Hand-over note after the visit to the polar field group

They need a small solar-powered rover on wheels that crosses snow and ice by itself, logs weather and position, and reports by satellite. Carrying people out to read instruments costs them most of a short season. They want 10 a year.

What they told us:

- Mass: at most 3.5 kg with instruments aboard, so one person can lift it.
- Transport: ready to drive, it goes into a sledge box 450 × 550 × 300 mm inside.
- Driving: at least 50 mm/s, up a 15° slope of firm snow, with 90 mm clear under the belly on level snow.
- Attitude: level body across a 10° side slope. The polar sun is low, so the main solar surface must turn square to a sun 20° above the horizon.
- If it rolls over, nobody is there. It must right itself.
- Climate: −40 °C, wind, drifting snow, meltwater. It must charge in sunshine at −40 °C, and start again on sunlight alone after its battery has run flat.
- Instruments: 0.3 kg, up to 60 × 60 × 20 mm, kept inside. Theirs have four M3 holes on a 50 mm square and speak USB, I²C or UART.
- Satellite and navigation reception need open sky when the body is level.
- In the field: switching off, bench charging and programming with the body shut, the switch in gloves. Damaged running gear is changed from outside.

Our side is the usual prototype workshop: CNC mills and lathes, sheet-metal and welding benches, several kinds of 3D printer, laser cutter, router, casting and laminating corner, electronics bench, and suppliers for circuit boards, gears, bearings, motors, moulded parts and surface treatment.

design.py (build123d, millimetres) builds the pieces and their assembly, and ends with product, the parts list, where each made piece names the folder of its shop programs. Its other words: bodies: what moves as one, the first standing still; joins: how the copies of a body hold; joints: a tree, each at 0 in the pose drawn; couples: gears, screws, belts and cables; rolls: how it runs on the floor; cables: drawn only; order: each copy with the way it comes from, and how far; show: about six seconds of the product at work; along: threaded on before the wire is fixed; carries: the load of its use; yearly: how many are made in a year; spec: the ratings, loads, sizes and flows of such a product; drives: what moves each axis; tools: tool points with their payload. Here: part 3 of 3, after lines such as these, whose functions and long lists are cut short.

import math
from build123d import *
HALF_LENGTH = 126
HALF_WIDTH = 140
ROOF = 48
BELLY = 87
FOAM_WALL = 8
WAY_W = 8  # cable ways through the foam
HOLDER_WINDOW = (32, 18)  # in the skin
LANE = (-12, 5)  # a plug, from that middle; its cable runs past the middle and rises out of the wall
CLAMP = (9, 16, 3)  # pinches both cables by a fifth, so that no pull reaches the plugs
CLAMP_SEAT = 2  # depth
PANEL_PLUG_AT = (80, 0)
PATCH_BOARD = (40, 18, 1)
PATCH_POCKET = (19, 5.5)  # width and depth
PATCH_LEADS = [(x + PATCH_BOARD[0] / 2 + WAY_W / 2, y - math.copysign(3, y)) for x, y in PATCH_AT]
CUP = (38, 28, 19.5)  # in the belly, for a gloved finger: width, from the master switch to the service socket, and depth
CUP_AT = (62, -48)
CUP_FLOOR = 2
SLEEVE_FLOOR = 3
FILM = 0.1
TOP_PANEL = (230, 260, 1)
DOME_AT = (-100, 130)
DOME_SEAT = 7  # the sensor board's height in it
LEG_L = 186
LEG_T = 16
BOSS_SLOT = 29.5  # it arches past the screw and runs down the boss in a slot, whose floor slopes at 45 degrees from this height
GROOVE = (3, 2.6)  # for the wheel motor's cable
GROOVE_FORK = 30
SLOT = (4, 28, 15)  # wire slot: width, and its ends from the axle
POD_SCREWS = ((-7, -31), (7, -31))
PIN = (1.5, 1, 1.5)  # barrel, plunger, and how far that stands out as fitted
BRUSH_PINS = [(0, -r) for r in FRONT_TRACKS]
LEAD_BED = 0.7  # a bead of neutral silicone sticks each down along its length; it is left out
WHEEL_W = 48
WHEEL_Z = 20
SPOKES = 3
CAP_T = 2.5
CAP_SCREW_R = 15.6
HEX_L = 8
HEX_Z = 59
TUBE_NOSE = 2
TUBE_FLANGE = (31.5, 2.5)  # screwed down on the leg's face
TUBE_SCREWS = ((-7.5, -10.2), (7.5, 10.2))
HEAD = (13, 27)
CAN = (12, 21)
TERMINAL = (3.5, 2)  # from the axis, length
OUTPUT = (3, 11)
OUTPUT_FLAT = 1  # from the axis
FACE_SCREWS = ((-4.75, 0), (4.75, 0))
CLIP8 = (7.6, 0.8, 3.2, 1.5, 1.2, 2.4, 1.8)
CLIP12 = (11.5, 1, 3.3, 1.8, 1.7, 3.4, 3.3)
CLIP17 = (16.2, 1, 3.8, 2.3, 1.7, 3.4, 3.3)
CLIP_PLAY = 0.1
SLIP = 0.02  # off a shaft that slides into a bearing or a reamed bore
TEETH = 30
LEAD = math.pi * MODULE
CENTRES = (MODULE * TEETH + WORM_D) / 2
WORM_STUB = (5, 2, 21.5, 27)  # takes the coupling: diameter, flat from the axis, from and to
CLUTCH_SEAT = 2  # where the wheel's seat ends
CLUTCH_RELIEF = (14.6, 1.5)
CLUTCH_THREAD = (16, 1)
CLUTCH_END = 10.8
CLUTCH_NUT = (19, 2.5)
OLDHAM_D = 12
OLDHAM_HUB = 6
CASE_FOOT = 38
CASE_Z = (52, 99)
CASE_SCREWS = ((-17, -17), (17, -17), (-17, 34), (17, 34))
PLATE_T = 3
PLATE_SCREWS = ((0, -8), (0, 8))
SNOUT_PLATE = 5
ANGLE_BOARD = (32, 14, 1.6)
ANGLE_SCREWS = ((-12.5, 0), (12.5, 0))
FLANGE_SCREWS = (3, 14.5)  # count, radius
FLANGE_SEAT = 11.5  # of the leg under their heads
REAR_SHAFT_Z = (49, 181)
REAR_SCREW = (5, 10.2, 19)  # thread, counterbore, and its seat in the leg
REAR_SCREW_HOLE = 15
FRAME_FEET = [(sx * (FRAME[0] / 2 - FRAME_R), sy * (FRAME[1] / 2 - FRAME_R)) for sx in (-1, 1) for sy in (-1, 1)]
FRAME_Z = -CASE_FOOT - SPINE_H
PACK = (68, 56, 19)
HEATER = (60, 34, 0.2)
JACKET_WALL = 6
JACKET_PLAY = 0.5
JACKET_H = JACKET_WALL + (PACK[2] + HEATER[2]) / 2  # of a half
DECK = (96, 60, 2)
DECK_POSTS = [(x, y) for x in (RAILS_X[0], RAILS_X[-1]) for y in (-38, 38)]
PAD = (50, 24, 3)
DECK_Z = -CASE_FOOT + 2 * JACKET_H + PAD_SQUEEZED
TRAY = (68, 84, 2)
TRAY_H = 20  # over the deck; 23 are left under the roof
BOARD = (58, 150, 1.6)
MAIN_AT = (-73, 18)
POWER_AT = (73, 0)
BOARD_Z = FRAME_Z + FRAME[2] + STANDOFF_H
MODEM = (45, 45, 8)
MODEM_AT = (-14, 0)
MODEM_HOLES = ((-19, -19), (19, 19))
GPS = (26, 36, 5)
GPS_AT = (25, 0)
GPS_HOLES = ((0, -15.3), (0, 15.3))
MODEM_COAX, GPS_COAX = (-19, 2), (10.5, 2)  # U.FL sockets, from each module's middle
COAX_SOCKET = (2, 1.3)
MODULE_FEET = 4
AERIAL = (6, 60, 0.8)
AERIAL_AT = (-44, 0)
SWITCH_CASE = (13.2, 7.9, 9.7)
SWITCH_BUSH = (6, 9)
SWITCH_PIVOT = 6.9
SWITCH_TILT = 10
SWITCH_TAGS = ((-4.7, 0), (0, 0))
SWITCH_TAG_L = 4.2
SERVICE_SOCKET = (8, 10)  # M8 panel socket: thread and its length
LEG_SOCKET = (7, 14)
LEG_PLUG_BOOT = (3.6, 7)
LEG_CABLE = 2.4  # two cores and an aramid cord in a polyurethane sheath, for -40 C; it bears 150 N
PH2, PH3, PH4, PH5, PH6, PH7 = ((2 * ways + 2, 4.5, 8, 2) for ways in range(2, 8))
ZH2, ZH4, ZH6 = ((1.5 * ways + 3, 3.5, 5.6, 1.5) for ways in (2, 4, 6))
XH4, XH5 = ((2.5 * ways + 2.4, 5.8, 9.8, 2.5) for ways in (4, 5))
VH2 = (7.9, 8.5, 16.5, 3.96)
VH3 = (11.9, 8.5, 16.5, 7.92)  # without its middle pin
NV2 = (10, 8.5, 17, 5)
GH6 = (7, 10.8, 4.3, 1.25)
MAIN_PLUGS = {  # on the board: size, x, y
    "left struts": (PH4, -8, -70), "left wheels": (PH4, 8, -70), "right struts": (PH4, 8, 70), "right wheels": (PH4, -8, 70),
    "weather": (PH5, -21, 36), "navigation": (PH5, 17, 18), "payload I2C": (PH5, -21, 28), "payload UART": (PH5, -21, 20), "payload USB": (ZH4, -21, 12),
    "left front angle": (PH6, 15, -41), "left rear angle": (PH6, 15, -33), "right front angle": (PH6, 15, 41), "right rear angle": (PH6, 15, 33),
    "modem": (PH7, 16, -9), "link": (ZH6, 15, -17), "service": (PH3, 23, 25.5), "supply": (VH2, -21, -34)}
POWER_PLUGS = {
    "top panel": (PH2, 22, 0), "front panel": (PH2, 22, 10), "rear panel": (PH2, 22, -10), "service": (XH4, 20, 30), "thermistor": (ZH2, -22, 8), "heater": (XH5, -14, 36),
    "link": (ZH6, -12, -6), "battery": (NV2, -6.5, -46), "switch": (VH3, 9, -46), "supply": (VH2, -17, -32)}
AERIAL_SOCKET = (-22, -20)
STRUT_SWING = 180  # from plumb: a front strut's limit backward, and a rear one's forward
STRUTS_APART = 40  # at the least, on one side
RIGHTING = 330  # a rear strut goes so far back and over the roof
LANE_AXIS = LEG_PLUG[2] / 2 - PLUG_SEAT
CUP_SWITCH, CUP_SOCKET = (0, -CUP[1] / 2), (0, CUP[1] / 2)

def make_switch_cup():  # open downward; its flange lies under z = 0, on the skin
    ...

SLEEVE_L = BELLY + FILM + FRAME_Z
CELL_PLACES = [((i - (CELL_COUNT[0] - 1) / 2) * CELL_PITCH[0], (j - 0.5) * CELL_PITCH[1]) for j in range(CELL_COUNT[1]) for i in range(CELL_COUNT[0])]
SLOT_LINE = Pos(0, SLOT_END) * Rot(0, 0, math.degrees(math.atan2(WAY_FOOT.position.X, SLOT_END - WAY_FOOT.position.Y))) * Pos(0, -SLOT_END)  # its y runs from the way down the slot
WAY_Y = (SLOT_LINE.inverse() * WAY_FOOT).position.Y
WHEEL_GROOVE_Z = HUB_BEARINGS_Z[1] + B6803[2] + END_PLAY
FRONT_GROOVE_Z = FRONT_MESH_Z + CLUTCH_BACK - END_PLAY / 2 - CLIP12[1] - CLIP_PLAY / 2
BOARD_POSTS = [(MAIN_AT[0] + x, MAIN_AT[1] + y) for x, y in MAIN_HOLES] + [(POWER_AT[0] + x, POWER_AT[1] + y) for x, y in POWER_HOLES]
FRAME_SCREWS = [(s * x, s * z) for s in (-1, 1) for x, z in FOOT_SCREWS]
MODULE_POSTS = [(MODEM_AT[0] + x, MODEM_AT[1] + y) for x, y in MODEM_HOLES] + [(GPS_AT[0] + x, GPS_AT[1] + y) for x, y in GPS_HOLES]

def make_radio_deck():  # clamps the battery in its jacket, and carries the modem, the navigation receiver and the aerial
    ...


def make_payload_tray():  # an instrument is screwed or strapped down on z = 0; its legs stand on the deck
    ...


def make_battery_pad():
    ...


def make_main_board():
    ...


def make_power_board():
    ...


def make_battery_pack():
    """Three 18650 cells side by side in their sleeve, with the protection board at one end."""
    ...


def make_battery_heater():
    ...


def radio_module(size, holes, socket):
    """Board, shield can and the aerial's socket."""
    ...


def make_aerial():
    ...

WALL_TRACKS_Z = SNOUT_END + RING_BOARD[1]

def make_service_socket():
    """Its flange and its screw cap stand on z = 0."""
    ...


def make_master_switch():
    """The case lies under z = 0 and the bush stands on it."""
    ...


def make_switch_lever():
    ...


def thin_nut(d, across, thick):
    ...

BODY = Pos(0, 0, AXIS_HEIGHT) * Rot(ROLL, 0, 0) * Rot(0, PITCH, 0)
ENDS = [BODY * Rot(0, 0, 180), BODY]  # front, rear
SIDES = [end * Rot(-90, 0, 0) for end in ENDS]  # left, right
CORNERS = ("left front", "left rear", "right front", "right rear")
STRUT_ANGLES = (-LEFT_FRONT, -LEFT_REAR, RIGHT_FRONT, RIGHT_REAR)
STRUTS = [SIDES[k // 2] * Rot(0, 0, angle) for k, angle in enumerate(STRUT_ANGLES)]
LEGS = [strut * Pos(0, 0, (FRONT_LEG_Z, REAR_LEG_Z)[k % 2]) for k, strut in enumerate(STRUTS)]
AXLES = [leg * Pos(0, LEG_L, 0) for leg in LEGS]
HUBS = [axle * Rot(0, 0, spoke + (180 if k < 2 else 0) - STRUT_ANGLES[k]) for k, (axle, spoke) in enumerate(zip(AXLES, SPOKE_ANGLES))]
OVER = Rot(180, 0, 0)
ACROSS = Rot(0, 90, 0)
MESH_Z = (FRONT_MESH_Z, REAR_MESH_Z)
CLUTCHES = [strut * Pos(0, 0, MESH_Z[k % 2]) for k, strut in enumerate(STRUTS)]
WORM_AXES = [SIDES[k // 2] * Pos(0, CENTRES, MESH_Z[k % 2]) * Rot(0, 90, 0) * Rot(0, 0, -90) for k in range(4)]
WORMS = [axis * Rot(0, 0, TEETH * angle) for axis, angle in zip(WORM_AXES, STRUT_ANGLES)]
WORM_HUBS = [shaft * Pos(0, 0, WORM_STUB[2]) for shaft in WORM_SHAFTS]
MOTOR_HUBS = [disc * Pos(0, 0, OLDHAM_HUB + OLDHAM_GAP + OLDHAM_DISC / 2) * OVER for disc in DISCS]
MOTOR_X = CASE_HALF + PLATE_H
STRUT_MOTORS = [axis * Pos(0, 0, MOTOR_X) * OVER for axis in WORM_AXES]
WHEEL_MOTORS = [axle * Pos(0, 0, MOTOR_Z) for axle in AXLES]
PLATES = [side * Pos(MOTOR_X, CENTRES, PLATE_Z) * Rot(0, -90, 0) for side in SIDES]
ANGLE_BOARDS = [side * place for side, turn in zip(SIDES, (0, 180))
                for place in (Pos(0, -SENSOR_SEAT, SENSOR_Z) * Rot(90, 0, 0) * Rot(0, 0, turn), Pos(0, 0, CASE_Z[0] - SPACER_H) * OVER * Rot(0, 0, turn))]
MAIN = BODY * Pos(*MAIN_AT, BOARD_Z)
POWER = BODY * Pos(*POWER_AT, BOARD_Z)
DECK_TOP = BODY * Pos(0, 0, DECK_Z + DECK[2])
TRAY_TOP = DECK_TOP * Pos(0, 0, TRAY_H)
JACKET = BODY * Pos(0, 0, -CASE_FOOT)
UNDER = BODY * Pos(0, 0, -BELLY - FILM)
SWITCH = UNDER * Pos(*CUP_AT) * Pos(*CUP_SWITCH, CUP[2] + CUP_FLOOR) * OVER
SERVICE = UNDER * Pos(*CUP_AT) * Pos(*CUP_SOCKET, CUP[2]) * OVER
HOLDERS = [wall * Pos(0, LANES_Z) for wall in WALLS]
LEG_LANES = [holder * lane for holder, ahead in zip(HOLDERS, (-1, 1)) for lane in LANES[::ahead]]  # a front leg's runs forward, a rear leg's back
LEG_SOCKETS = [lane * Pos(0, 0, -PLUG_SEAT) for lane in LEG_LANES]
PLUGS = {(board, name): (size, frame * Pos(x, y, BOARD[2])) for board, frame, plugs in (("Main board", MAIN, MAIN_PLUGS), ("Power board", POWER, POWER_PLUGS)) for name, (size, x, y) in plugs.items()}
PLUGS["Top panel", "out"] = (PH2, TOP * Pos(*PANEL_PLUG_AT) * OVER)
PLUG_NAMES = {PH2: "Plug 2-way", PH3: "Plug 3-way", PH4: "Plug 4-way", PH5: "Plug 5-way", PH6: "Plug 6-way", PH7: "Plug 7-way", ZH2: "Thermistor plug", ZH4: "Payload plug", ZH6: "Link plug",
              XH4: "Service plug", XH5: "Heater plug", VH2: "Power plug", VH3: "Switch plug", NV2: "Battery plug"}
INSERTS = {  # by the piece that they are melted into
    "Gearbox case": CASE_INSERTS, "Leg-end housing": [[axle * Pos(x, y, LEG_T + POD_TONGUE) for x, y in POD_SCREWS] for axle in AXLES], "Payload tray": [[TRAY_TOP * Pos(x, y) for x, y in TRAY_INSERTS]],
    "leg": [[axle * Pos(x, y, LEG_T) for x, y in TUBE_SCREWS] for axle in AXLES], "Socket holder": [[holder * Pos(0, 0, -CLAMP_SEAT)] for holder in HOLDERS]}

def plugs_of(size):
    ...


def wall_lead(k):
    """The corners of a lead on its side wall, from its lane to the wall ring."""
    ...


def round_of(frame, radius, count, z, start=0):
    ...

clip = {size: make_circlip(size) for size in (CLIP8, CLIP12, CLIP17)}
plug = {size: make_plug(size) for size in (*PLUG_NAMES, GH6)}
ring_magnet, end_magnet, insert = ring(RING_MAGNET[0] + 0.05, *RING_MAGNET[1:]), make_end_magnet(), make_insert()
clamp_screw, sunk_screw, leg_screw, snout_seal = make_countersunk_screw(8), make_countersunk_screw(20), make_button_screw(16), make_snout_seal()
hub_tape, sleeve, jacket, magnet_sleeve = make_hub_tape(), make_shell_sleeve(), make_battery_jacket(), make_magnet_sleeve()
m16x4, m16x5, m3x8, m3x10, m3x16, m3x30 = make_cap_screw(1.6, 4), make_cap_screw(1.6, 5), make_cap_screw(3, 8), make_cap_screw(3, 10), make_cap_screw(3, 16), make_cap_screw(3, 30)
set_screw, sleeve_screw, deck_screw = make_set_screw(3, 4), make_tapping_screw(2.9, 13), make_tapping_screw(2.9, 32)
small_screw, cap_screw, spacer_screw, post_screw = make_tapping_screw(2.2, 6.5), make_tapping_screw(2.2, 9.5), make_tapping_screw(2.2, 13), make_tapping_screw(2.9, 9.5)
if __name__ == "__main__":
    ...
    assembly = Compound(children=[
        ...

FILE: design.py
        *[strut * Pos(0, 0, FRONT_GROOVE_Z + CLIP_PLAY / 2) * clip[CLIP12] for strut in STRUTS[::2]],  # Circlip 12
        *[axle * Pos(0, 0, WHEEL_GROOVE_Z + CLIP_PLAY / 2) * clip[CLIP17] for axle in AXLES],  # Circlip 17
        *[leg * Pos(0, 0, REAR_SCREW[2]) * leg_screw for leg in LEGS[1::2]],  # Leg screw
        MAIN * make_main_board(),  # Main board-1
        POWER * make_power_board(),  # Power board-1
        *[place * plug[PH2] for place in plugs_of(PH2)],  # Plug 2-way
        *[place * plug[PH3] for place in plugs_of(PH3)],  # Plug 3-way
        *[place * plug[PH4] for place in plugs_of(PH4)],  # Plug 4-way
        *[place * plug[PH5] for place in plugs_of(PH5)],  # Plug 5-way
        *[place * plug[PH6] for place in plugs_of(PH6)],  # Plug 6-way
        *[place * plug[PH7] for place in plugs_of(PH7)],  # Plug 7-way
        *[place * plug[ZH2] for place in plugs_of(ZH2)],  # Thermistor plug
        *[place * plug[ZH4] for place in plugs_of(ZH4)],  # Payload plug
        *[place * plug[ZH6] for place in plugs_of(ZH6)],  # Link plug
        *[place * plug[XH4] for place in plugs_of(XH4)],  # Service plug
        *[place * plug[XH5] for place in plugs_of(XH5)],  # Heater plug
        *[place * plug[VH2] for place in plugs_of(VH2)],  # Power plug
        *[place * plug[VH3] for place in plugs_of(VH3)],  # Switch plug
        *[place * plug[NV2] for place in plugs_of(NV2)],  # Battery plug
        *[place * jacket for place in (JACKET, JACKET * Pos(0, 0, 2 * JACKET_H) * OVER)],  # Battery jacket
        JACKET * Pos(0, 0, JACKET_WALL) * make_battery_pack(),  # Battery pack-1
        JACKET * Pos(0, 0, JACKET_WALL + PACK[2]) * make_battery_heater(),  # Battery heater-1
        BODY * Pos(0, 0, DECK_Z - PAD[2]) * make_battery_pad(),  # Battery pad-1
        BODY * Pos(0, 0, DECK_Z) * make_radio_deck(),  # Radio deck-1
        DECK_TOP * Pos(*MODEM_AT, MODULE_FEET) * radio_module(MODEM, MODEM_HOLES, MODEM_COAX),  # Satellite modem-1
        DECK_TOP * Pos(*GPS_AT, MODULE_FEET) * radio_module(GPS, GPS_HOLES, GPS_COAX),  # Navigation receiver-1
        DECK_TOP * Pos(*AERIAL_AT) * make_aerial(),  # Radio aerial-1
        TRAY_TOP * make_payload_tray(),  # Payload tray-1
        UNDER * Pos(*CUP_AT) * make_switch_cup(),  # Switch cup-1
        SWITCH * make_master_switch(),  # Master switch-1
        SWITCH * Pos(0, 0, SWITCH_PIVOT) * Rot(0, -SWITCH_TILT, 0) * make_switch_lever(),  # Switch lever-1
        SWITCH * Pos(0, 0, CUP_FLOOR) * thin_nut(SWITCH_BUSH[0], 10, 3.2),  # Switch nut-1
        SERVICE * make_service_socket(),  # Service socket-1
        SERVICE * Pos(0, 0, -CUP_FLOOR) * OVER * thin_nut(SERVICE_SOCKET[0], 13, 4),  # Socket nut-1
        *[place * insert for hosts in INSERTS.values() for places in hosts for place in places],  # Insert
        *[side * Pos(x, y, CASE_Z[1] + SNOUT_PLATE) * m3x10 for side in SIDES for x, y in CASE_SCREWS],  # Snout screw
        *[place * Pos(x, y) * OVER * m3x30 for place in PLATES for x, y in PLATE_SCREWS],  # Plate screw
        *[place * m3x16 for leg in LEGS[::2] for place in round_of(leg, FLANGE_SCREWS[1], FLANGE_SCREWS[0], FLANGE_SEAT, 90)],  # Flange screw
        *[BODY * Pos(x, y, FRAME_Z) * OVER * sunk_screw for x, y in FRAME_SCREWS],  # Foot screw
        *[axle * Pos(x, y) * OVER * sunk_screw for axle in AXLES for x, y in POD_SCREWS],  # Housing screw
        *[axle * Pos(x, y, LEG_T + TUBE_FLANGE[1]) * m3x8 for axle in AXLES for x, y in TUBE_SCREWS],  # Tube screw
        *[place * Pos(0, 0, CLAMP[2] - CLAMP_SEAT) * clamp_screw for place in HOLDERS],  # Clamp screw
        *[place * Pos(x, y, TUBE_NOSE) * m16x4 for place in WHEEL_MOTORS for x, y in FACE_SCREWS],  # Wheel motor screw
        *[place * Pos(x, y, PLATE_T) * m16x5 for place in STRUT_MOTORS for x, y in FACE_SCREWS],  # Strut motor screw
        *[hub * Pos(OUTPUT_FLAT + 4, 0, HEX_Z + HEX_L / 2) * ACROSS * set_screw for hub in HUBS],  # Coupling set screw
        *[hub * Pos(flat + 4, 0, OLDHAM_HUB / 2) * ACROSS * set_screw for hubs, flat in ((WORM_HUBS, WORM_STUB[1] - SLIP), (MOTOR_HUBS, OUTPUT_FLAT)) for hub in hubs],  # Worm set screw
        *[place * cap_screw for hub in HUBS for place in round_of(hub, CAP_SCREW_R, SPOKES, WHEEL_Z + WHEEL_W + CAP_T)],  # Cap screw
        *[place * small_screw for place in [board * Pos(x, y, ANGLE_BOARD[2]) for board in ANGLE_BOARDS[::2] for x, y in ANGLE_SCREWS] + [DECK_TOP * Pos(x, y, MODULE_FEET + BOARD[2]) for x, y in MODULE_POSTS]],  # Module screw
        *[board * Pos(x, y, ANGLE_BOARD[2]) * spacer_screw for board in ANGLE_BOARDS[1::2] for x, y in ANGLE_SCREWS],  # Spacer screw
        *[BODY * Pos(x, y, BOARD_Z + BOARD[2]) * post_screw for x, y in BOARD_POSTS],  # Board screw
        *[TRAY_TOP * Pos(x, y) * deck_screw for x, y in DECK_POSTS],  # Deck screw
        *[UNDER * Pos(x, y, SLEEVE_L - SLEEVE_FLOOR) * OVER * sleeve_screw for x, y in FRAME_FEET],  # Sleeve screw
    ])


def point(frame, x=0, y=0, z=0):
    return [round(v, 3) for v in (frame * Pos(x, y, z)).position]


def way(frame, x=0, y=0, z=1):
    return [round(v, 6) for v in ((frame * Pos(x, y, z)).position - frame.position).normalized()]


def copies(name, *places):
    """Names of a piece's copies, counted from 0."""
    return [f"{name}-{k + 1}" for k in places]


def one(name, k=0):
    return f"{name}-{k + 1}"


def share(name, k, count, first=0):
    """The k-th run of count copies."""
    return copies(name, *range(first + k * count, first + (k + 1) * count))


def inserts_of(host, k=0):
    """The inserts in the k-th copy of a piece."""
    hosts = [(name, n) for name, each in INSERTS.items() for n, places in enumerate(each) for _ in places]
    return copies("Insert", *[n for n, key in enumerate(hosts) if key == (host, k)])


def bearing(size, k):
    return [one(f"Bearing {size} inner", k), one(f"Bearing {size} outer", k)]


def put(names, frame=None, along=(0, 0, 1), travel=30, **more):
    step = {"put": [names] if isinstance(names, str) else names, **more}
    return step if frame is None else {**step, "from": way(frame, *along), "travel": travel}


def plug_copy(key):
    size = PLUGS[key][0]
    return one(PLUG_NAMES[size], [k for k, (kind, _) in PLUGS.items() if kind == size].index(key))


UP, DOWN, OUT_X, IN_X = (0, 0, 1), (0, 0, -1), (1, 0, 0), (-1, 0, 0)
WHITE, ORANGE, AMBER, GREY, SILVER = "#e9e6df plastic", "#f8931d plastic", "#cf8519 plastic", "#55595f plastic", "#b4b6b6 plastic"


def made(name, material, finish, **more):
    return {name: {"folder": name.lower().replace(" ", "_").replace("-", "_"), "material": material, "finish": finish, **more}}


def tapped(d, pitch, start, end):
    return {"male": False, "d": d, "pitch": pitch, "from": start, "to": end}


def gearmotor(name, ratio, rating):
    sold = f"planetary gear motor 13 mm, 3 V 0.75 W, {ratio}:1, {rating}"
    return {name: {"bought": sold, "material": "steel", "finish": "steel", "grams": 29, "threads": [tapped(1.6, 0.35, [x, y, 0], [x, y, -3]) for x, y in FACE_SCREWS]},
            f"{name} shaft": {"bought": sold, "material": "steel", "finish": "steel", "grams": 1}}


def tape(width, grams):
    return {"bought": f"polyimide adhesive tape {width} mm, cut to length", "material": "polyimide film", "finish": AMBER, "flexible": True, "grams": grams}


HUB_THREAD = [{**tapped(*CLUTCH_THREAD, [0, 0, CLUTCH_END], [0, 0, CLUTCH_SEAT + CLUTCH_RELIEF[1]]), "male": True}]
pieces = {
    **made("Inner frame", "ABS", GREY), **made("Radio deck", "ABS", GREY), **made("Gearbox case", "ABS", GREY), **made("Bearing snout", "ABS", GREY), **made("Motor plate", "ABS", GREY), **made("Sensor spacer", "ABS", GREY),
    **made("Payload tray", "ABS", GREY), **made("Magnet sleeve", "ABS", GREY), **made("Switch cup", "ABS", WHITE), **made("Shell sleeve", "ABS", WHITE),
    **made("Lower shell", "foam", "#e3d9a8 plastic"), **made("Upper shell", "foam", "#e3d9a8 plastic"), **made("Battery jacket", "foam", "#e3d9a8 plastic"),
    **made("Top skin", "PET", "aluminium", flexible=True), **made("Bottom skin", "PET", "aluminium", flexible=True), **made("Side skin", "PET", "aluminium", flexible=True),  # with a non-conductive metal coat, which lets radio through
    **made("Front leg", "ABS", WHITE), **made("Rear leg", "ABS", WHITE), **made("Leg-end housing", "ABS", WHITE), **made("Wheel cap", "ABS", WHITE), **made("Sensor dome", "ABS", WHITE),
    **made("Wheel", "ABS", ORANGE), **made("Motor tube", "aluminium 6061-T6", "aluminium"), **made("Wheel coupling", "aluminium 6061-T6", "aluminium"),
    **made("Front shaft", "aluminium 7075-T6", "aluminium"), **made("Worm", "stainless steel 303", "stainless steel"),
    **made("Rear shaft", "aluminium 7075-T6", "aluminium", threads=[tapped(REAR_SCREW[0], 0.8, [0, 0, REAR_SHAFT_Z[1]], [0, 0, REAR_SHAFT_Z[1] - REAR_SCREW_HOLE])]),
    **made("Front clutch hub", "aluminium 7075-T6", "aluminium", threads=HUB_THREAD), **made("Rear clutch hub", "aluminium 7075-T6", "aluminium", threads=HUB_THREAD),
    **made("Pressure ring", "aluminium 7075-T6", "aluminium"),
    "Worm wheel": {"bought": "throated worm wheel, module 1, 30 teeth, 8 wide, bore 22 H7, hobbed for a right-hand single-start worm of 12 pitch diameter", "material": "phosphor bronze", "finish": "bronze", "grams": 24},
    "Clutch spring": {"bought": "disc spring 31.5 x 16.3 x 1.25 (DIN 2093 B), 2.15 high, fitted at 1.57 with 1700 N", "material": "spring steel 51CrV4", "finish": "oiled spring steel", "grams": 5.6},
    "Clutch nut": {"bought": "hex lock nut M16x1, 19 across flats, 2.5 high", "material": "brass", "finish": "nickel plated", "grams": 2.6, "threads": [tapped(*CLUTCH_THREAD, [0, 0, 0], [0, 0, CLUTCH_NUT[1]])]},
    **made("Socket holder", "ABS", SILVER), **made("Cable clamp", "ABS", SILVER),
    **made("Wall slip ring", "FR4", "white plastic"), **made("Hub slip ring", "FR4", "white plastic"),  # tracks in contact grease for -40 C; the leads' joints are potted
    **{name: {"bought": f"gold-plated spring contact pin {size}, stroke 2.5, 1 N, 3 A", "material": "brass", "finish": "brass", "grams": grams}
       for name, size, grams in (("Brush pin", "1.5 x 15, round tip and solder cup", 0.12), ("Through pin", "1.5 x 29, double-ended, round tips", 0.25))},
    **made("Felt ring", "felt", "white felt"), **made("Ring seal", "felt", "white felt"), **made("Dome seal", "rubber EPDM", "black rubber"), **made("Cell bed", "rubber EPDM", "black rubber"),
    **made("Battery pad", "foam", "black foam"),  # soft, closed-cell foam
    "Snout seal": {"bought": "closed-cell EPDM foam tape 10 x 1.5, self-adhesive, cut to length", "material": "foam", "finish": "black foam", "grams": 0.2},
    **made("Top panel", "FR4", "#bcd0b2 plastic"), **made("Main board", "FR4", "green plastic"), **made("Power board", "FR4", "green plastic"),
    **made("Angle board", "FR4", "green plastic"), **made("Weather board", "FR4", "green plastic"),
    "Edge tape": tape(20, 0.9), "Upper tape": tape(12, 0.4), "Lower tape": tape(20, 0.6), "Panel tape": tape(6, 0.2), "Wide band": tape(12, 0.1), "Narrow band": tape(5, 0.1), "Hub tape": tape(8, 0.1), "Lead tape": tape(8, 0.1),
    "End panel": {"bought": "semi-flexible solar panel 8 V 5 W, 276 x 114 x 1.5", "material": "laminate", "finish": "#0c0c0e plastic", "grams": 56},
    "Solar cell": {"bought": "back-contact solar cell, quarter cut, 0.58 V 1.3 A, laminated in ETFE, with two strain-relief tabs", "material": "silicon", "finish": "#1c1e28 plastic", "grams": 2.2},
    **gearmotor("Wheel motor", 664, "9 rpm, 0.3 N m"), **gearmotor("Strut motor", 425, "14 rpm, 0.26 N m"),
    **{name: {"bought": f"Oldham coupling hub 12 mm, D bore {bore}, 0.7 N m", "material": "aluminium", "finish": "aluminium", "grams": 1.8,
              "threads": [tapped(3, 0.5, [OLDHAM_D / 2, 0, OLDHAM_HUB / 2], [flat, 0, OLDHAM_HUB / 2])]} for name, bore, flat in (("Worm hub", *WORM_STUB[:2]), ("Motor hub", OUTPUT[0], OUTPUT_FLAT))},
    "Oldham disc": {"bought": "Oldham coupling disc 12 mm, 0.7 N m", "material": "acetal (POM)", "finish": "black plastic", "grams": 0.7},
    "Cap seal": {"bought": "ORING 24x1.5", "material": "silicone", "finish": "red rubber"},
    "Tube seal": {"bought": "ORING 15.5x1", "material": "silicone", "finish": "red rubber"},
    **{f"Bearing 606 {part}": {"bought": "ball bearing 606-2RS, 6 x 17 x 6, static rating 840 N", "material": "bearing steel 100Cr6", "finish": "steel", "grams": grams} for part, grams in (("inner", 1.4), ("outer", 4.6))},
    **{f"Bearing {size} {part}": {"bought": f"BEARING {size}", "grams": grams} for size, rings in ((688, (1.2, 2.4)), (6803, (2.7, 4.6)), (6901, (3.4, 6.6))) for part, grams in zip(("inner", "outer"), rings)},
    **{f"Circlip {d}": {"bought": f"stainless shaft circlip DIN 471 {d} x {size[1]}, groove {size[0]} x {size[1] + CLIP_PLAY:.1f}", "material": "stainless spring steel", "finish": "stainless steel", "grams": grams, "flexible": True}
       for d, size, grams in ((8, CLIP8, 0.2), (12, CLIP12, 0.5), (17, CLIP17, 0.8))},
    "Ring magnet": {"bought": "ring magnet 20 x 12 x 4, magnetised across, neodymium", "material": "neodymium", "finish": "nickel plated", "grams": 6},
    "End magnet": {"bought": "disc magnet 5 x 2, magnetised across (diametrically), neodymium", "material": "neodymium", "finish": "nickel plated", "grams": 0.3},
    "Battery pack": {"bought": "lithium-ion battery pack 1S3P 18650, 3.7 V 10.2 Ah, with protection circuit and thermistor", "material": "lithium-ion cells", "finish": "blue plastic", "grams": 148},
    "Battery heater": {"bought": "self-adhesive polyimide film heater 60 x 34, two elements, 8 V 5 W and 3.7 V 1.4 W, with thermal cut-out 40 C", "material": "polyimide film", "finish": AMBER, "grams": 1, "flexible": True},
    "Satellite modem": {"bought": "Iridium 9603 satellite modem module, 5 V 0.5 W", "material": "FR4", "finish": "zinc steel", "grams": 29},
    "Navigation receiver": {"bought": "GNSS receiver module, 3.3 V 0.1 W", "material": "FR4", "finish": "zinc steel", "grams": 9},
    **{name: {"bought": f"ceramic patch aerial 18 x 18 x 4, {band} MHz, on its ground plane, with U.FL lead", "material": "ceramic", "finish": "#b9a48a plastic", "grams": 7}
       for name, band in (("Satellite aerial", 1621), ("Navigation aerial", 1575))},
    "Radio aerial": {"bought": "adhesive strip aerial 868 MHz with U.FL lead", "material": "FR4", "finish": "black plastic", "grams": 1},
    # The switch's own washer seals its bush in the cup, as the service socket's does
    "Master switch": {"bought": "sealed toggle switch M6, on-off, SPST, 6 A 28 V DC", "material": "brass", "finish": "nickel plated", "grams": 3.5,
                      "threads": [{"male": True, "d": 6, "pitch": 0.75, "from": [0, 0, 0.5], "to": [0, 0, SWITCH_BUSH[1]]}]},
    "Switch lever": {"bought": "sealed toggle switch M6, on-off, SPST, 6 A 28 V DC", "material": "brass", "finish": "chrome", "grams": 0.5},
    "Switch nut": {"bought": "ISO4035 M6x0.75"},
    "Service socket": {"bought": "sealed M8 panel socket, 6 poles, 1.5 A, with screw cap and leads", "material": "brass", "finish": "nickel plated", "grams": 5,
                       "threads": [{"male": True, "d": 8, "pitch": 1, "from": [0, 0, -0.5], "to": [0, 0, -SERVICE_SOCKET[1]]}]},
    "Socket nut": {"bought": "ISO4035 M8x1"},
    "Leg socket": {"bought": "sealed push-fit socket 7 mm, 2 poles, 2 A, keyed, with leads", "material": "PA66", "finish": "#8a3a22 plastic", "grams": 0.6},
    "Leg plug": {"bought": "sealed push-fit angled plug 7 mm, 2 poles, 2 A, keyed, moulded on its cable", "material": "PA66", "finish": "#8a3a22 plastic", "grams": 0.5},
    **{name: {"bought": f"{sold} socket with its plug", "material": "PA66", "finish": "white plastic", "grams": grams} for name, sold, grams in (
        ("Plug 2-way", "JST PH 2-way", 0.3), ("Plug 3-way", "JST PH 3-way", 0.4), ("Plug 4-way", "JST PH 4-way", 0.5), ("Plug 5-way", "JST PH 5-way", 0.6), ("Plug 6-way", "JST PH 6-way", 0.7),
        ("Plug 7-way", "JST PH 7-way", 0.8), ("Thermistor plug", "JST ZH 2-way", 0.15), ("Payload plug", "JST ZH 4-way", 0.25), ("Link plug", "JST ZH 6-way", 0.35),
        ("Service plug", "JST XH 4-way 3 A", 0.8), ("Heater plug", "JST XH 5-way 3 A", 1), ("Power plug", "JST VH 2-way 10 A", 1.5), ("Switch plug", "JST VH 3-way 10 A (B2P3, two pins)", 1.9),
        ("Battery plug", "JST NV 2-way 10 A", 1.8), ("Sensor plug", "JST GH 6-way side-entry", 0.5))},
    # Every machine screw and each clutch nut is set in a thread locker that is safe for ABS.
    **{name: {"bought": sold} for name, sold in (
        ("Insert", "INSERT M3x5"), ("Snout screw", "ISO4762 M3x10"), ("Plate screw", "ISO4762 M3x30"), ("Flange screw", "ISO4762 M3x16"), ("Foot screw", "ISO10642 M3x20"), ("Housing screw", "ISO10642 M3x20"), ("Spacer screw", "TAPPING 2.2x13"),
        ("Tube screw", "ISO4762 M3x8"), ("Clamp screw", "ISO10642 M3x8"),
        ("Wheel motor screw", "ISO4762 M1.6x4"), ("Strut motor screw", "ISO4762 M1.6x5"), ("Coupling set screw", "ISO4026 M3x4"), ("Worm set screw", "ISO4026 M3x4"), ("Leg screw", "ISO7380 M5x16"),
        ("Cap screw", "TAPPING 2.2x9.5"), ("Module screw", "TAPPING 2.2x6.5"), ("Board screw", "TAPPING 2.9x9.5"), ("Deck screw", "TAPPING 2.9x32"), ("Sleeve screw", "TAPPING 2.9x13"))},
}

bodies, joins, joints, couples, drives, leg_groups, gearbox_groups = {"chassis": ["Inner frame-1"]}, [], [], [], [], [], []
for k, corner in enumerate(CORNERS):
    s, rear = divmod(k, 2)
    leg, shaft, clutch_hub_k = (one(("Front ", "Rear ")[rear] + name, s) for name in ("leg", "shaft", "clutch hub"))
    pod, tube_k, wheel_k, worm_k, gear = (one(name, k) for name in ("Leg-end housing", "Motor tube", "Wheel", "Worm", "Worm wheel"))
    pod_inserts, pod_screws, bands = inserts_of("Leg-end housing", k), share("Housing screw", k, 2), [one("Wide band", k), one("Narrow band", k)]
    leg_inserts, tube_screws, magnets = inserts_of("leg", k), share("Tube screw", k, 2), share(("Ring magnet", "End magnet")[rear], s, 2)
    clutch = [gear, *(one(name, k) for name in ("Pressure ring", "Clutch spring", "Clutch nut"))]
    pins, seals = share("Brush pin", s, 2) + share("Through pin", s, 2), share("Ring seal", s, 3)
    on_hub = [one("Hub slip ring", s)] if rear else pins + seals
    on_shaft = ([one("Bearing 688 inner", s), one("Bearing 688 inner", 2 + s), *(one(name, s) for name in ("Circlip 8", "Leg screw"))] if rear else
                [*(one(name, s) for name in ("Bearing 688 outer", "Circlip 12", "Magnet sleeve", "Hub tape")), *share("Bearing 6901 inner", s, 2), *share("Flange screw", s, 3)])
    bodies[f"{corner} strut"] = [leg, shaft, clutch_hub_k, *clutch, pod, tube_k, *on_shaft, *on_hub, *magnets, *pod_inserts, *pod_screws, *leg_inserts, *tube_screws, *bands,
                                 *(one(name, k) for name in ("Tube seal", "Wheel motor", "Circlip 17")), *share("Wheel motor screw", k, 2), *share("Bearing 6803 inner", k, 2)]
    bodies[f"{corner} wheel"] = [wheel_k, *(one(name, k) for name in ("Wheel cap", "Cap seal", "Wheel coupling", "Wheel motor shaft", "Coupling set screw")), *share("Cap screw", k, 3), *share("Bearing 6803 outer", k, 2)]
    bodies[f"{corner} worm"] = [worm_k, *(one(name, k) for name in ("Worm hub", "Oldham disc", "Motor hub", "Strut motor shaft")), *copies("Worm set screw", k, 4 + k), *share("Bearing 606 inner", k, 2)]
    joins += [[name, pod, "press"] for name in pod_inserts] + [[name, leg, "press"] for name in leg_inserts] + [[name, wheel_k, "press"] for name in share("Bearing 6803 outer", k, 2)]
    joins += [[name, leg, "glue"] for name in bands] + [[name, shaft, "glue"] for name in magnets]
    joins += [[one("Bearing 606 outer", 2 * k), one("Gearbox case", s), "press"], [one("Sensor plug", k), one("Angle board", k), "solder"],
              [one("Leg socket", k), one("Socket holder", s), "glue"], [one("Leg plug", k), one("Leg socket", k), "press"]]
    joins += [] if rear else [[one("Bearing 688 outer", s), shaft, "press"], [one("Hub tape", s), leg, "glue"]]
    # Pins, rings and seals are glued with epoxy, the pins on a gauge that sets their height.
    joins += [[name, seals[0] if name == seals[1] else leg, "glue"] for name in on_hub] + [[one("Lead tape", k), one("Side skin", s), "glue"]]
    # A strut swings half a turn each way from plumb, positive toward the front, and further to make way for its neighbour. To right the rover, the legs are spread
    # and the body is turned between them, which takes the rear legs over its roof. The wheels of one side share a lane, so a strut reaches the ends of its range
    # only while the other turns with it; the controller keeps them apart. Each is listed alone
    ahead = STRUT_ANGLES[k] * (1 if s else -1)
    ends = (-RIGHTING, STRUT_SWING) if rear else (-STRUT_SWING, STRUT_SWING + STRUTS_APART)
    joints += [{"name": f"{corner} strut", "type": "hinge", "on": "chassis", "moves": f"{corner} strut", "at": point(LEGS[k]), "axis": way(BODY, 0, 1, 0), "range": [round(end - ahead, 1) for end in ends]},
               {"name": f"{corner} wheel", "type": "hinge", "on": f"{corner} strut", "moves": f"{corner} wheel", "at": point(AXLES[k], z=WHEEL_Z + WHEEL_W / 2), "axis": way(BODY, 0, 1, 0)},
               {"name": f"{corner} worm", "type": "hinge", "on": "chassis", "moves": f"{corner} worm", "at": point(WORM_AXES[k]), "axis": way(BODY, 1, 0, 0)}]
    couples.append({"follows": f"{corner} worm", "drive": f"{corner} strut", "ratio": TEETH, "between": [worm_k, gear]})
    # Strut: 0.26 N m (0.42 at its bridge's current limit) x 30 x 35% in the worm. Wheel: the limits of the gear head.
    drives += [{"joint": f"{corner} strut", "by": [one("Strut motor", k), one("Strut motor shaft", k)], "rated": 2.7, "peak": 4.4, "speed": 2.8},
               {"joint": f"{corner} wheel", "by": [one("Wheel motor", k), one("Wheel motor shaft", k)], "rated": 0.3, "peak": 0.45, "speed": 54}]
    axle = AXLES[k]
    gearbox_groups.append({"group": f"{corner} clutch", "steps": [put(clutch_hub_k), *(put(name, CLUTCHES[k], UP, 18) for name in clutch)]})  # set with a torque wrench on the bench
    hub_steps = [put(on_hub, axle, DOWN, 10)] if rear else [put(pins, axle, DOWN, 25), put(seals[0], axle, DOWN, 12), put(seals[1], axle, DOWN, 12), put(seals[2], axle, UP, 10)]
    leg_groups += [
        {"group": f"{corner} wheel drive", "steps": [
            put(tube_k), put(one("Tube seal", k), axle, DOWN, 8), put([one("Wheel motor", k), one("Wheel motor shaft", k)], axle, DOWN, 70), put(share("Wheel motor screw", k, 2), axle, UP, 15),
            put(one("Wheel coupling", k), axle, UP, 15), put(one("Coupling set screw", k), HUBS[k], OUT_X, 10)]},
        {"group": f"{corner} housing", "steps": [put(pod), put(pod_inserts, axle, UP, 12)]},
        {"group": f"{corner} wheel", "steps": [put(wheel_k), put(bearing(6803, 2 * k), axle, DOWN, 20), put(bearing(6803, 2 * k + 1), axle, UP, 30)]},
        {"group": f"{corner} cap", "steps": [put(one("Wheel cap", k)), put(one("Cap seal", k), axle, DOWN, 12)]},
        {"group": f"{corner} leg", "steps": [
            put(leg), put(leg_inserts, axle, UP, 10), *hub_steps, put(f"@{corner} wheel drive", axle, UP, 20), put(tube_screws, axle, UP, 20),
            put(f"@{corner} housing", axle, UP, 60), put(pod_screws, axle, DOWN, 25), put(f"@{corner} wheel", axle, UP, 55),
            put(one("Circlip 17", k), axle, UP, 20), put(f"@{corner} cap", axle, UP, 15), put(share("Cap screw", k, 3), axle, UP, 15), put(bands + [one("Hub tape", s)] * (not rear), in_place="wound")]}]

for s, name in enumerate(("left", "right")):
    side, front, rear, case_s = SIDES[s], 2 * s, 2 * s + 1, one("Gearbox case", s)
    inserts = inserts_of("Gearbox case", s)
    joins += [[insert_k, case_s, "press"] for insert_k in inserts] + [[ring_k, one("Bearing snout", s), "press"] for ring_k in share("Bearing 6901 outer", s, 2)]
    joins += [[one("Bearing 688 outer", 2 + s), case_s, "press"], *([one(seal, s), one("Bearing snout", s), "glue"] for seal in ("Felt ring", "Snout seal", "Wall slip ring"))]
    gearbox_groups += [
        *({"group": f"{CORNERS[k]} sensor", "steps": [put(one("Angle board", k)), put(one("Sensor plug", k), ANGLE_BOARDS[k], UP, 10)]} for k in (front, rear)),
        *({"group": f"{CORNERS[k]} worm", "steps": [
            put(one("Worm", k)), put(bearing(606, 2 * k + 1), WORMS[k], UP, 20), put(one("Worm hub", k), WORMS[k], UP, 12), put(one("Worm set screw", k), WORM_HUBS[k], OUT_X, 10)]} for k in (front, rear)),
        {"group": f"{name} hollow shaft", "steps": [
            put(one("Front shaft", s)), put(one("Wall slip ring", s), side, DOWN, 70), put(one("Felt ring", s), side, DOWN, 70), put(bearing(6901, rear), side, DOWN, 65), put(one("Magnet sleeve", s), side, DOWN, 55),
            *(put(magnet, side, DOWN, 50) for magnet in share("Ring magnet", s, 2)), put(bearing(688, s), side, UP, 10)]},
        {"group": f"{name} shafts", "steps": [
            put(one("Bearing snout", s)), put(bearing(6901, front), side, DOWN, 12), put(f"@{name} hollow shaft", side, UP, 70), put(f"@{CORNERS[front]} clutch", side, DOWN, 25),
            put(one("Circlip 12", s), side, DOWN, 10), put(one("Rear shaft", s), side, UP, 120), put(f"@{CORNERS[rear]} clutch", side, DOWN, 35)]},
        {"group": f"{name} motors", "steps": [
            put(one("Motor plate", s)), *(put([one("Strut motor", k), one("Strut motor shaft", k)], side, OUT_X, 20) for k in (front, rear)), put(share("Strut motor screw", s, 4), side, IN_X, 30),
            *(step for k in (front, rear) for step in (put(one("Motor hub", k), side, IN_X, 25), put(one("Worm set screw", 4 + k), MOTOR_HUBS[k], OUT_X, 20)))]},
        {"group": f"{name} gearbox", "steps": [
            put(case_s), put(inserts[:4], side, UP, 10), put(inserts[4:6], side, OUT_X, 10), put(inserts[6:], side, (0, 1, 0), 10), *(put(bearing(606, 2 * k), side, OUT_X, 55) for k in (front, rear)),
            put(f"@{name} shafts", side, UP, 60), put(share("Snout screw", s, 4), side, UP, 45), put(bearing(688, 2 + s), side, DOWN, 20), put(one("Circlip 8", s), side, DOWN, 12),
            *(put(magnet, side, DOWN, 12) for magnet in share("End magnet", s, 2)),
            put(f"@{CORNERS[front]} sensor", ANGLE_BOARDS[front], UP, 20), put(share("Module screw", s, 2), ANGLE_BOARDS[front], UP, 20),
            put(one("Sensor spacer", s), side, DOWN, 12), put(f"@{CORNERS[rear]} sensor", side, DOWN, 10), put(share("Spacer screw", s, 2), side, DOWN, 20),
            *(put(f"@{CORNERS[k]} worm", side, OUT_X, 55, lead=LEAD, at=point(WORM_AXES[k])) for k in (front, rear)),
            put(share("Oldham disc", s, 2), side, OUT_X, 15), put(f"@{name} motors", side, OUT_X, 25), put(share("Plate screw", s, 2), side, OUT_X, 85), put(one("Snout seal", s), in_place="wound")]}]

CELLS, BEDS = (share(name, 0, len(CELL_PLACES)) for name in ("Solar cell", "Cell bed"))
board_plugs = {board: [plug_copy(key) for key in PLUGS if key[0] == board] for board in ("Main board", "Power board", "Top panel")}
joins += [[name, one(host, k), "press"] for host, k in (("Payload tray", 0), ("Socket holder", 0), ("Socket holder", 1)) for name in inserts_of(host, k)]
joins += [[name, one(board), "solder"] for board, names in board_plugs.items() for name in names] + [[name, "Top panel-1", "solder"] for name in CELLS]
joins += [[a, b, "glue"] for a, b in (
    ("Top skin-1", "Upper shell-1"), ("Bottom skin-1", "Lower shell-1"), ("Top panel-1", "Top skin-1"), ("Dome seal-1", "Top panel-1"), ("Dome seal-1", "Sensor dome-1"), ("Sensor dome-1", "Top panel-1"),
    ("Weather board-1", "Sensor dome-1"), ("Radio aerial-1", "Radio deck-1"), ("Battery pad-1", "Radio deck-1"), ("Battery heater-1", "Battery pack-1"), ("Battery jacket-1", "Inner frame-1"), ("Switch cup-1", "Bottom skin-1"),
    ("Satellite aerial-1", "Upper shell-1"), ("Navigation aerial-1", "Upper shell-1"), *((bed, "Top panel-1") for bed in BEDS), *zip(CELLS, BEDS))]
# The lower shell is screwed to the frame, and the rover is charged and programmed through the service socket, so that it stays shut in the field.
# For a repair the legs, the side skins and the edge and upper tapes come off, and the upper shell lifts off with the top panel.
joins += [[one(name, s), other, "glue"] for s in (0, 1) for name, other in (
    ("Socket holder", "Upper shell-1"), ("Socket holder", "Top skin-1"), ("Side skin", "Lower shell-1"), ("Side skin", one("Socket holder", s)),
    ("End panel", "Bottom skin-1"), ("Edge tape", one("Side skin", s)), ("Edge tape", "Top skin-1"),
    ("Upper tape", one("End panel", s)), ("Upper tape", "Top skin-1"), ("Lower tape", one("End panel", s)), ("Lower tape", "Bottom skin-1"), ("Panel tape", "Top panel-1"), ("Panel tape", "Top skin-1"))]
bodies["switch lever"] = ["Switch lever-1"]
joints.append({"name": "master switch", "type": "hinge", "on": "chassis", "moves": "switch lever", "at": point(SWITCH, z=SWITCH_PIVOT), "axis": way(SWITCH, 0, 1, 0), "range": [0, 2 * SWITCH_TILT],
               "holds_by": ["Master switch-1", "Switch lever-1"]})

# Worms and worm wheels are greased for -40 C, and the cables are laid and plugged in where a comment says so; neither has a step here.
order = [
    *gearbox_groups, *leg_groups,  # each wall ring with its two leads and their plugs, each leg with its own cable
    *({"group": board.lower(), "steps": [put(one(board)), put(board_plugs[board], BODY, UP, 20)]} for board in ("Main board", "Power board")),
    {"group": "battery", "steps": [put("Battery pack-1"), put("Battery heater-1", BODY, UP, 10)]},
    {"group": "radios", "steps": [
        put("Radio deck-1"), put(["Satellite modem-1", "Navigation receiver-1", "Radio aerial-1"], BODY, UP, 15), put(share("Module screw", 1, 4), BODY, UP, 25), put("Battery pad-1", BODY, DOWN, 10)]},
    {"group": "tray", "steps": [put("Payload tray-1"), put(inserts_of("Payload tray"), BODY, UP, 10)]},
    {"group": "weather sensors", "steps": [put("Sensor dome-1"), put("Weather board-1", BODY, DOWN, 12)]},
    # The cells' tabs are soldered from the back, through the plated holes. The weather lead's bare end is passed up through panel and seal, and then soldered to its board.
    {"group": "top panel", "steps": [
        put("Top panel-1"), put(BEDS, BODY, UP, 10), put(CELLS, BODY, UP, 10), put(board_plugs["Top panel"], BODY, DOWN, 10), put("Dome seal-1", BODY, UP, 10), put("@weather sensors", BODY, UP, 10)]},
    *({"group": f"{name} sockets", "steps": [put(one("Socket holder", s)), put(inserts_of("Socket holder", s), SIDES[s], UP, 12), put(share("Leg socket", s, 2), SIDES[s], UP, 25)]}
      for s, name in enumerate(("left", "right"))),
    {"group": "lid", "steps": [  # its leads hang inside it
        put("Upper shell-1"), put(["Satellite aerial-1", "Navigation aerial-1"], BODY, UP, 15), put("@left sockets", BODY, UP, 30), put("@right sockets", BODY, UP, 30),
        put("Top skin-1", BODY, UP, 55), put("@top panel", BODY, UP, 20), put(share("Panel tape", 0, 2), BODY, UP, 25)]},
    {"group": "switch cup", "steps": [
        put("Switch cup-1"), put(["Master switch-1", "Switch lever-1"], BODY, UP, 30), put("Switch nut-1", BODY, DOWN, 25), put("Service socket-1", BODY, DOWN, 35), put("Socket nut-1", BODY, UP, 15)]},
    {"group": "tub", "steps": [
        put("Lower shell-1"), put("Bottom skin-1", BODY, DOWN, 95), put("@switch cup", BODY, DOWN, 45),
        *(put(one(name, s), ENDS[s], OUT_X, 20) for s in (0, 1) for name in ("End panel", "Lower tape"))]},
    put("Inner frame-1"), put("@main board", BODY, UP, 40), put("@power board", BODY, UP, 40), put(copies("Board screw", *range(len(BOARD_POSTS))), BODY, UP, 40),
    put("Battery jacket-1", BODY, UP, 40), put("@battery", BODY, UP, 30), put("Battery jacket-2", BODY, UP, 30), put("@radios", BODY, UP, 20),
    # The battery's, the radios' and the boards' cables are plugged in.
    put("@tray", BODY, UP, 25), put(share("Deck screw", 0, 4), BODY, UP, 40),
    put("@left gearbox", BODY, (0, -1, 0), 70), put(share("Foot screw", 0, 4), BODY, DOWN, 25), put("@right gearbox", BODY, (0, 1, 0), 70), put(share("Foot screw", 1, 4), BODY, DOWN, 25),
    put("@tub", BODY, DOWN, 125), put(share("Shell sleeve", 0, 4), BODY, DOWN, 45), put(share("Sleeve screw", 0, 4), BODY, DOWN, 50),
    # The gearboxes' and the tub's leads are plugged in from above; then the lid's, whose loops let it stand open on its front edge.
    # The two aerials' plugs are pressed on through the tray's bays.
    put("@lid", BODY, UP, 50), *(put(one("Upper tape", s), ENDS[s], OUT_X, 20) for s in (0, 1)),
    *(step for s in (0, 1) for step in (
        put(one("Side skin", s), SIDES[s], UP, 55), put(one("Edge tape", s), SIDES[s], UP, 60), put(f"@{CORNERS[2 * s]} leg", SIDES[s], UP, 50), put(share("Flange screw", s, 3), SIDES[s], UP, 55),
        put(f"@{CORNERS[2 * s + 1]} leg", SIDES[s], UP, 75), put(one("Leg screw", s), SIDES[s], UP, 30), put(share("Leg plug", s, 2), SIDES[s], UP, 15),
        put(one("Cable clamp", s), SIDES[s], UP, 10), put(one("Clamp screw", s), SIDES[s], UP, 15), put(share("Lead tape", s, 2), SIDES[s], UP, 10)))]


def cable(d, colour, *runs, cores=1, bend=5):
    """A cable through runs of (body, frame, corners); each corner is rounded to a radius of bend diameters."""
    spots = [(body, (frame * Pos(*corner)).position) for body, frame, corners in runs for corner in corners]
    legs = [b - a for (_, a), (_, b) in zip(spots, spots[1:])]
    ways = [leg.normalized() for leg in legs]
    backs = [0, *(bend * d * math.tan(math.radians(a.get_angle(b)) / 2) for a, b in zip(ways, ways[1:])), 0]
    room = [min(1, (leg.length - 0.2) / max(a + b, 0.1)) for leg, a, b in zip(legs, backs, backs[1:])]
    through = [(spots[0][0], spots[0][1], ways[0])]
    for k, (body, spot) in enumerate(spots[1:-1], 1):
        back = backs[k] * min(room[k - 1], room[k])
        through += [(body, spot - ways[k - 1] * back, ways[k - 1]), (body, spot + ways[k] * back, ways[k])] if back > 0.2 else [(body, spot, ways[k])]
    through.append((spots[-1][0], spots[-1][1], ways[-1]))
    return {"d": d, "cores": cores, "finish": f"{colour} rubber", "through": [[body, [round(v, 2) for v in spot], [round(v, 4) for v in heading]] for body, spot, heading in through]}


def inside(*corners):
    return "chassis", BODY, corners


def pin(board, name, k=0, count=1, z=None):
    """Where the k-th of count wires leaves a plug, or the point above it at height z."""
    size, x, y = (MAIN_PLUGS if board == "main" else POWER_PLUGS)[name]
    at = MAIN_AT if board == "main" else POWER_AT
    return at[0] + x + (k - (count - 1) / 2) * size[3], at[1] + y, BOARD_Z + BOARD[2] + size[2] if z is None else z


def drop(board, name, z, k=0, count=1):
    """Down into a plug from height z."""
    return pin(board, name, k, count, z), pin(board, name, k, count)


# Rails
#   PV 8 V, 1.5 A: top and end panels by three 2-way plugs, and a 9 V bench supply by the service socket -> a blocking diode each -> the heater's 5 W element,
#     and a switching charger, whose input voltage the supervisor holds at the panels' best point.
#   SYS 3.7 V, 5 A: from the charger (10 W of sun give 2.4 A) and, through its switch, a shunt and the fuse, from the battery -> master switch, which cuts all drives
#     -> load switch with a soft start -> supply lead -> main board. The thermistor blocks charging below 0 C; SYS stays up on the sun alone, so that a flat, cold rover heats and restarts.
#   3.3 V, 0.25 A: regulator on the power board, for its supervisor, which reads the battery on a bus of its own and restarts the main board by the link cable and the load switch.
#   3.3 V, 0.6 A: regulator on the main board -> controller, memory, radios, inertial unit, navigation receiver and all sensors.
#   5 V, 0.5 A: boost converter on the main board -> satellite modem and, through a resettable 0.5 A fuse, payload USB.
# Each motor has half of a DRV8847 (1 A a bridge) and two wires to it; the bridges sleep while the controller is in reset, and pulse the supply down to the motors' 3 V.
# A wheel motor's pair runs by its socket and lead to the wall ring, and on by the brush pins (front) or by the through pins and the hub ring (rear); tracks and pins bear 2 A and more.
# Each bridge has its own shunt, by which it chops a wheel motor at 0.5 A and a strut motor at 0.75 A, the drives' peak torques: 5 A with all eight stalled.
# The controller reads each current, which shows a stall; a wheel rolls along while its strut moves.
# There are no brakes: the worms lock themselves, and a wheel's bridge shorts its motor.
# Each angle board has a six-core SPI cable, the modem and the navigation receiver a UART cable and a coaxial lead to their aerials, the weather board an I2C cable
#   with a fifth core for the lightning sensor's interrupt, which wakes the controller and shows it the aerial's frequency for trimming.
# The compass lies at the main board's front edge, far from the struts' magnets; the controller takes off the few uT that are left of them by the struts' angles.
# The service socket has the bench supply and both controllers' programming lines.
WIRE, POWER_WIRE, SIGNAL, COAX, RIBBON = 1, 1.6, 1.8, 1.1, 0.3
MOTOR_TAIL = MOTOR_X + HEAD[1] + CAN[1] + TERMINAL[1]
ON_WALL = HALF_WIDTH + FILM + LEAD_BED + LEG_CABLE / 2
IN_GROOVE = LEG_T - GROOVE[1] / 2
IN_SLOT = BOSS_SLOT + GROOVE[0] / math.sqrt(2)
cables = []
for k, corner in enumerate(CORNERS):
    s, rear = divmod(k, 2)
    side, sign, strut = ("left", "right")[s], (-1, 1)[s], f"{corner} strut"
    for pole, colour in enumerate(("red", "blue")):
        n, off = 2 * rear + pole, (-0.6, 0.6)[pole]
        y, z = sign * MESH_Z[rear], -CENTRES + TERMINAL[0] * (1, -1)[pole]
        turn = sign * (MOTOR_TAIL + 14 + 1.5 * (pole - 2 * rear))
        over = [(turn, y, 25 + 1.5 * n), *drop("main", "right struts", 25 + 1.5 * n, n, 4)] if s else [(turn, y + 6, z + 16), *drop("main", "left struts", z + 16, n, 4)]
        cables.append(cable(WIRE, colour, inside((sign * MOTOR_TAIL, y, z), (turn, y, z), *over)))

        # From the main board to a leg's socket, with a loop that lets the lid be opened
        x, back, level = (BODY.inverse() * LEG_SOCKETS[k] * Pos(0, 0, -LEG_SOCKET[1])).position
        lane, px, high, low = back - sign * (5 + 1.5 * rear), pin("main", f"{side} wheels", n, 4)[0], 24 + 1.5 * n, 20 + 1.5 * pole
        cables.append(cable(WIRE, colour, inside(*drop("main", f"{side} wheels", high, n, 4)[::-1], (px, sign * (100 + 1.5 * n), high), (px, sign * (100 + 1.5 * n), -8), (-34 - 1.5 * n, lane, -8),
                                                 (-34 - 1.5 * n, lane, low), (x + off, lane, low), (x + off, lane, level), (x + off, back, level))))

    # From the leg's plug, under the clamp and along the wall to its ear of the wall ring
    boot = "chassis", LEG_LANES[k], [(LEG_PLUG_BOOT[1], 0, LANE_AXIS), (CLAMP[0] / 2 - LANE[0], 0, LANE_AXIS), (HOLDER_WINDOW[0] / 2 - LANE[0], 0, ON_WALL - HALF_WIDTH)]
    *corners, ear = wall_lead(k)
    lead = [(spot.X, spot.Y, ON_WALL) for spot in corners] + [(ear.X, ear.Y, WALL_TRACKS_Z + LEG_CABLE / 2 + 0.2)]
    cables.append(cable(LEG_CABLE, "#5e261c", boot, ("chassis", SIDES[s], lead), cores=2))

    # From the slip rings to the wheel motor, fast to its leg all the way
    if rear:  # up through the hub, over the boss and through the eye
        from_hub = strut, LEGS[k] * SLOT_LINE, [(0, WAY_Y, 0), (0, WAY_Y, IN_SLOT - WAY_Y), (0, IN_SLOT - IN_GROOVE, IN_GROOVE)]
    else:  # from the brush pins round the hub, under its tape
        round_hub = [(sign * r * math.sin(math.radians(a)), -r * math.cos(math.radians(a)), z) for r, a, z in ((19.2, 14, 5.9), (19.2, 42, 5.9), (19.2, 70, 5.9), (19.4, 100, 5.9))]
        from_hub = strut, LEGS[k], round_hub + [(sign * 20.5, 19.5, IN_GROOVE), (sign * -0.3, GROOVE_FORK + 1.4, IN_GROOVE), (sign * -0.3, GROOVE_FORK + 5.8, IN_GROOVE)]
        x, y, z = round_hub[0]
        for colour, (_, pin_y) in zip(("red", "blue"), BRUSH_PINS):  # its two cores, each to a pin's solder cup
            cables.append(cable(WIRE, colour, (strut, LEGS[k], [(x, y, z), (sign * (PIN[0] + WIRE) / 2, pin_y, z)])))
    down = [(0, LEG_L - SLOT[1] + 4, IN_GROOVE), (0, LEG_L - SLOT[2] - 1, 5), (0, LEG_L - 1, 5)]
    cables.append(cable(LEG_CABLE, "#5e261c", from_hub, (strut, LEGS[k], down), cores=2, bend=(5, 3.1)[rear]))

    mouth = "chassis", ANGLE_BOARDS[k], [(x, 0, ANGLE_BOARD[2] + 3) for x in (GH6[0] / 2, (28, 18)[rear])]
    round_leg = [(x, sign * 46, 0) for x in (-27, -40)] * rear
    cables.append(cable(SIGNAL, "grey", mouth, inside(*round_leg, *drop("main", f"{corner} angle", (16, 0)[rear])), cores=6))

NOTCH_Z = JACKET_H - CASE_FOOT
UNDER_TRAY = DECK_Z + DECK[2] + TRAY_H - TRAY[2] - 3
UNDER_ROOF = ROOF - FOAM_WALL - 6  # the lid's leads lie in loops here, beside the tray
for pole, colour in enumerate(("red", "black")):
    off = (-1, 1)[pole]
    cables += [
        cable(POWER_WIRE, colour, inside((PACK[0] / 2, off - 2, NOTCH_Z), (47 + off, off - 2, NOTCH_Z), (47 + off, -20, -10), (47 + off, -46 - off, -4), *drop("power", "battery", -4, pole, 2))),
        cable(POWER_WIRE, "red", ("chassis", SWITCH, [(*SWITCH_TAGS[pole], -SWITCH_CASE[2] - SWITCH_TAG_L - z) for z in (0, 54 + 2 * pole)]), inside(*drop("power", "switch", 2 + 2 * pole, pole, 2))),
        cable(POWER_WIRE, colour, inside(*drop("power", "supply", UNDER_TRAY, pole, 2)[::-1], (38, off - 13, UNDER_TRAY), (-38, off - 13, UNDER_TRAY), *drop("main", "supply", UNDER_TRAY, pole, 2))),
        cable(WIRE, "white", inside((PACK[0] / 2, 2.2 + 0.6 * off, NOTCH_Z), (44, 2.2 + 0.6 * off, NOTCH_Z), (44, 8 + off, -12), *drop("power", "thermistor", -12, pole, 2))),
        cable(WIRE, colour, inside((-HALF_LENGTH - FILM, off, -4), (-108, off, -4), (-108, off, 34), (-108, off - 56, 34), (108, off - 56, 22), (108, 10 + off, 10), *drop("power", "front panel", 10, pole, 2))),
        cable(WIRE, colour, inside((HALF_LENGTH + FILM, off, -4), (106, off, -4), *drop("power", "rear panel", -4, pole, 2))),
        cable(WIRE, colour, inside((PANEL_PLUG_AT[0] + off, 0, ROOF + FILM - PH2[2]), *[(PANEL_PLUG_AT[0] + x + off, y, UNDER_ROOF - 3 + 0.6 * off) for x, y in ((0, 0), (0, -110), (24, -110), (24, 58))],
                                   (PANEL_PLUG_AT[0] + 24 + off, 58, 5), *drop("power", "top panel", 5, pole, 2)))]
MODULE_Z = DECK_Z + DECK[2] + MODULE_FEET + 3
HEATER_Z = JACKET_WALL + PACK[2] + HEATER[2] / 2 - CASE_FOOT
SOCKET_BACK = SERVICE_SOCKET[1] + CUP[2] - BELLY - FILM
cables += [
    cable(RIBBON, "orange", inside((HEATER[0] / 2, 0, HEATER_Z), *[((PACK[0] + JACKET_PLAY) / 2, 0, z) for z in (HEATER_Z, NOTCH_Z + 1.2)], (42, 0, NOTCH_Z + 1.2), (42, 36, -14), *drop("power", "heater", -14)), cores=4),
    cable(SIGNAL, "grey", inside(*drop("power", "link", UNDER_TRAY)[::-1], (38, -9.5, UNDER_TRAY), (-38, -9.5, UNDER_TRAY), *drop("main", "link", UNDER_TRAY)), cores=6),
    cable(SIGNAL, "grey", inside((MODEM_AT[0] - 15, pin("main", "modem")[1], MODULE_Z), *drop("main", "modem", MODULE_Z)), cores=6),
    cable(SIGNAL, "grey", inside((GPS_AT[0] - 5, (GPS[1] - 11) / 2, MODULE_Z), (GPS_AT[0] - 5, 28, MODULE_Z), (-40, 28, MODULE_Z), *drop("main", "navigation", MODULE_Z)), cores=4),
    cable(SIGNAL, "grey", inside((*DOME_AT, ROOF + FILM + TOP_PANEL[2] + DOME_SEAT), (*DOME_AT, 31), (DOME_AT[0], 4, 31), (DOME_AT[0], 4, 12), *drop("main", "weather", 12)), cores=5),
    cable(SIGNAL, "black", inside(*[(CUP_AT[0] + 1, CUP_AT[1] + CUP_SOCKET[1], z) for z in (SOCKET_BACK, -44)], (74, -59, -44), (74, -59, 15), *drop("power", "service", 15)), cores=4),
    cable(SIGNAL, "black", inside(*[(CUP_AT[0] - 1, CUP_AT[1] + CUP_SOCKET[1], z) for z in (SOCKET_BACK, -44)], (70, -59, -44), (70, -59, 24), (pin("main", "service")[0], -52, 24), *drop("main", "service", 22)), cores=2),
    cable(COAX, "black", inside(*[(AERIAL_AT[0], -26, z) for z in (DECK_Z + DECK[2] + AERIAL[2], 7)], *[(MAIN_AT[0] + AERIAL_SOCKET[0], MAIN_AT[1] + AERIAL_SOCKET[1], z) for z in (7, BOARD_Z + BOARD[2] + 1.3)]), cores=2)]
COAX_LOOPS = (((84, -70), (-70, -70), (-70, 2), (-46, 2)), ((84, 100), (-50, 100), (-50, 75), (46, 75), (46, 2)))
COAX_Z = DECK_Z + DECK[2] + MODULE_FEET + BOARD[2] + COAX_SOCKET[1] + COAX / 2
for (x, y), loop, module, socket in zip(PATCH_LEADS, COAX_LOOPS, (MODEM_AT, GPS_AT), (MODEM_COAX, GPS_COAX)):
    board_z = ROOF - PATCH_POCKET[1] + PATCH_BOARD[2] / 2
    cables.append(cable(COAX, "black", inside((x - WAY_W / 2, y, board_z), (x, y, board_z), *[(*spot, UNDER_ROOF) for spot in ((x, y), *loop)], (*loop[-1], COAX_Z),
                                              (module[0] + socket[0], module[1] + socket[1], COAX_Z)), cores=2))

WHEEL_JOINTS = [f"{corner} wheel" for corner in CORNERS]
product = {
    "name": "Solar polar rover",
    "yearly": 10,
    "pieces": pieces,
    "bodies": bodies,
    "joins": joins,
    "joints": joints,
    "couples": couples,
    "drives": drives,
    "rolls": {"along": [1, 0, 0], "wheels": [[joint, one("Wheel", k)] for k, joint in enumerate(WHEEL_JOINTS)]},
    "tools": [{"on": "Payload tray-1", "at": point(TRAY_TOP), "payload_kg": 0.3}],  # the rating is an estimate
    "cables": cables,
    "order": order,
    "show": [
        {"move": {"roll": -150}, "seconds": 1},
        *({"move": {"roll": -150 - 50 * (2 * n + down + 1), f"{corner} strut": 0 if down else lift}, "seconds": 0.5}
          for n, (corner, lift) in enumerate((("right front", 30), ("left front", 45), ("left rear", -45), ("right rear", -30))) for down in (0, 1)),
        {"move": {"roll": -700}, "seconds": 1}],
    "carries": [{"on": ["Payload tray-1"], "newtons": 3}],
    "spec": {"grams": 2900, "volts": 3.7, "hot": {"Battery heater-1": 40}, "loads": [{"joint": drive["joint"], "newton_metres": drive["peak"]} for drive in drives]},  # the mass is an estimate
}
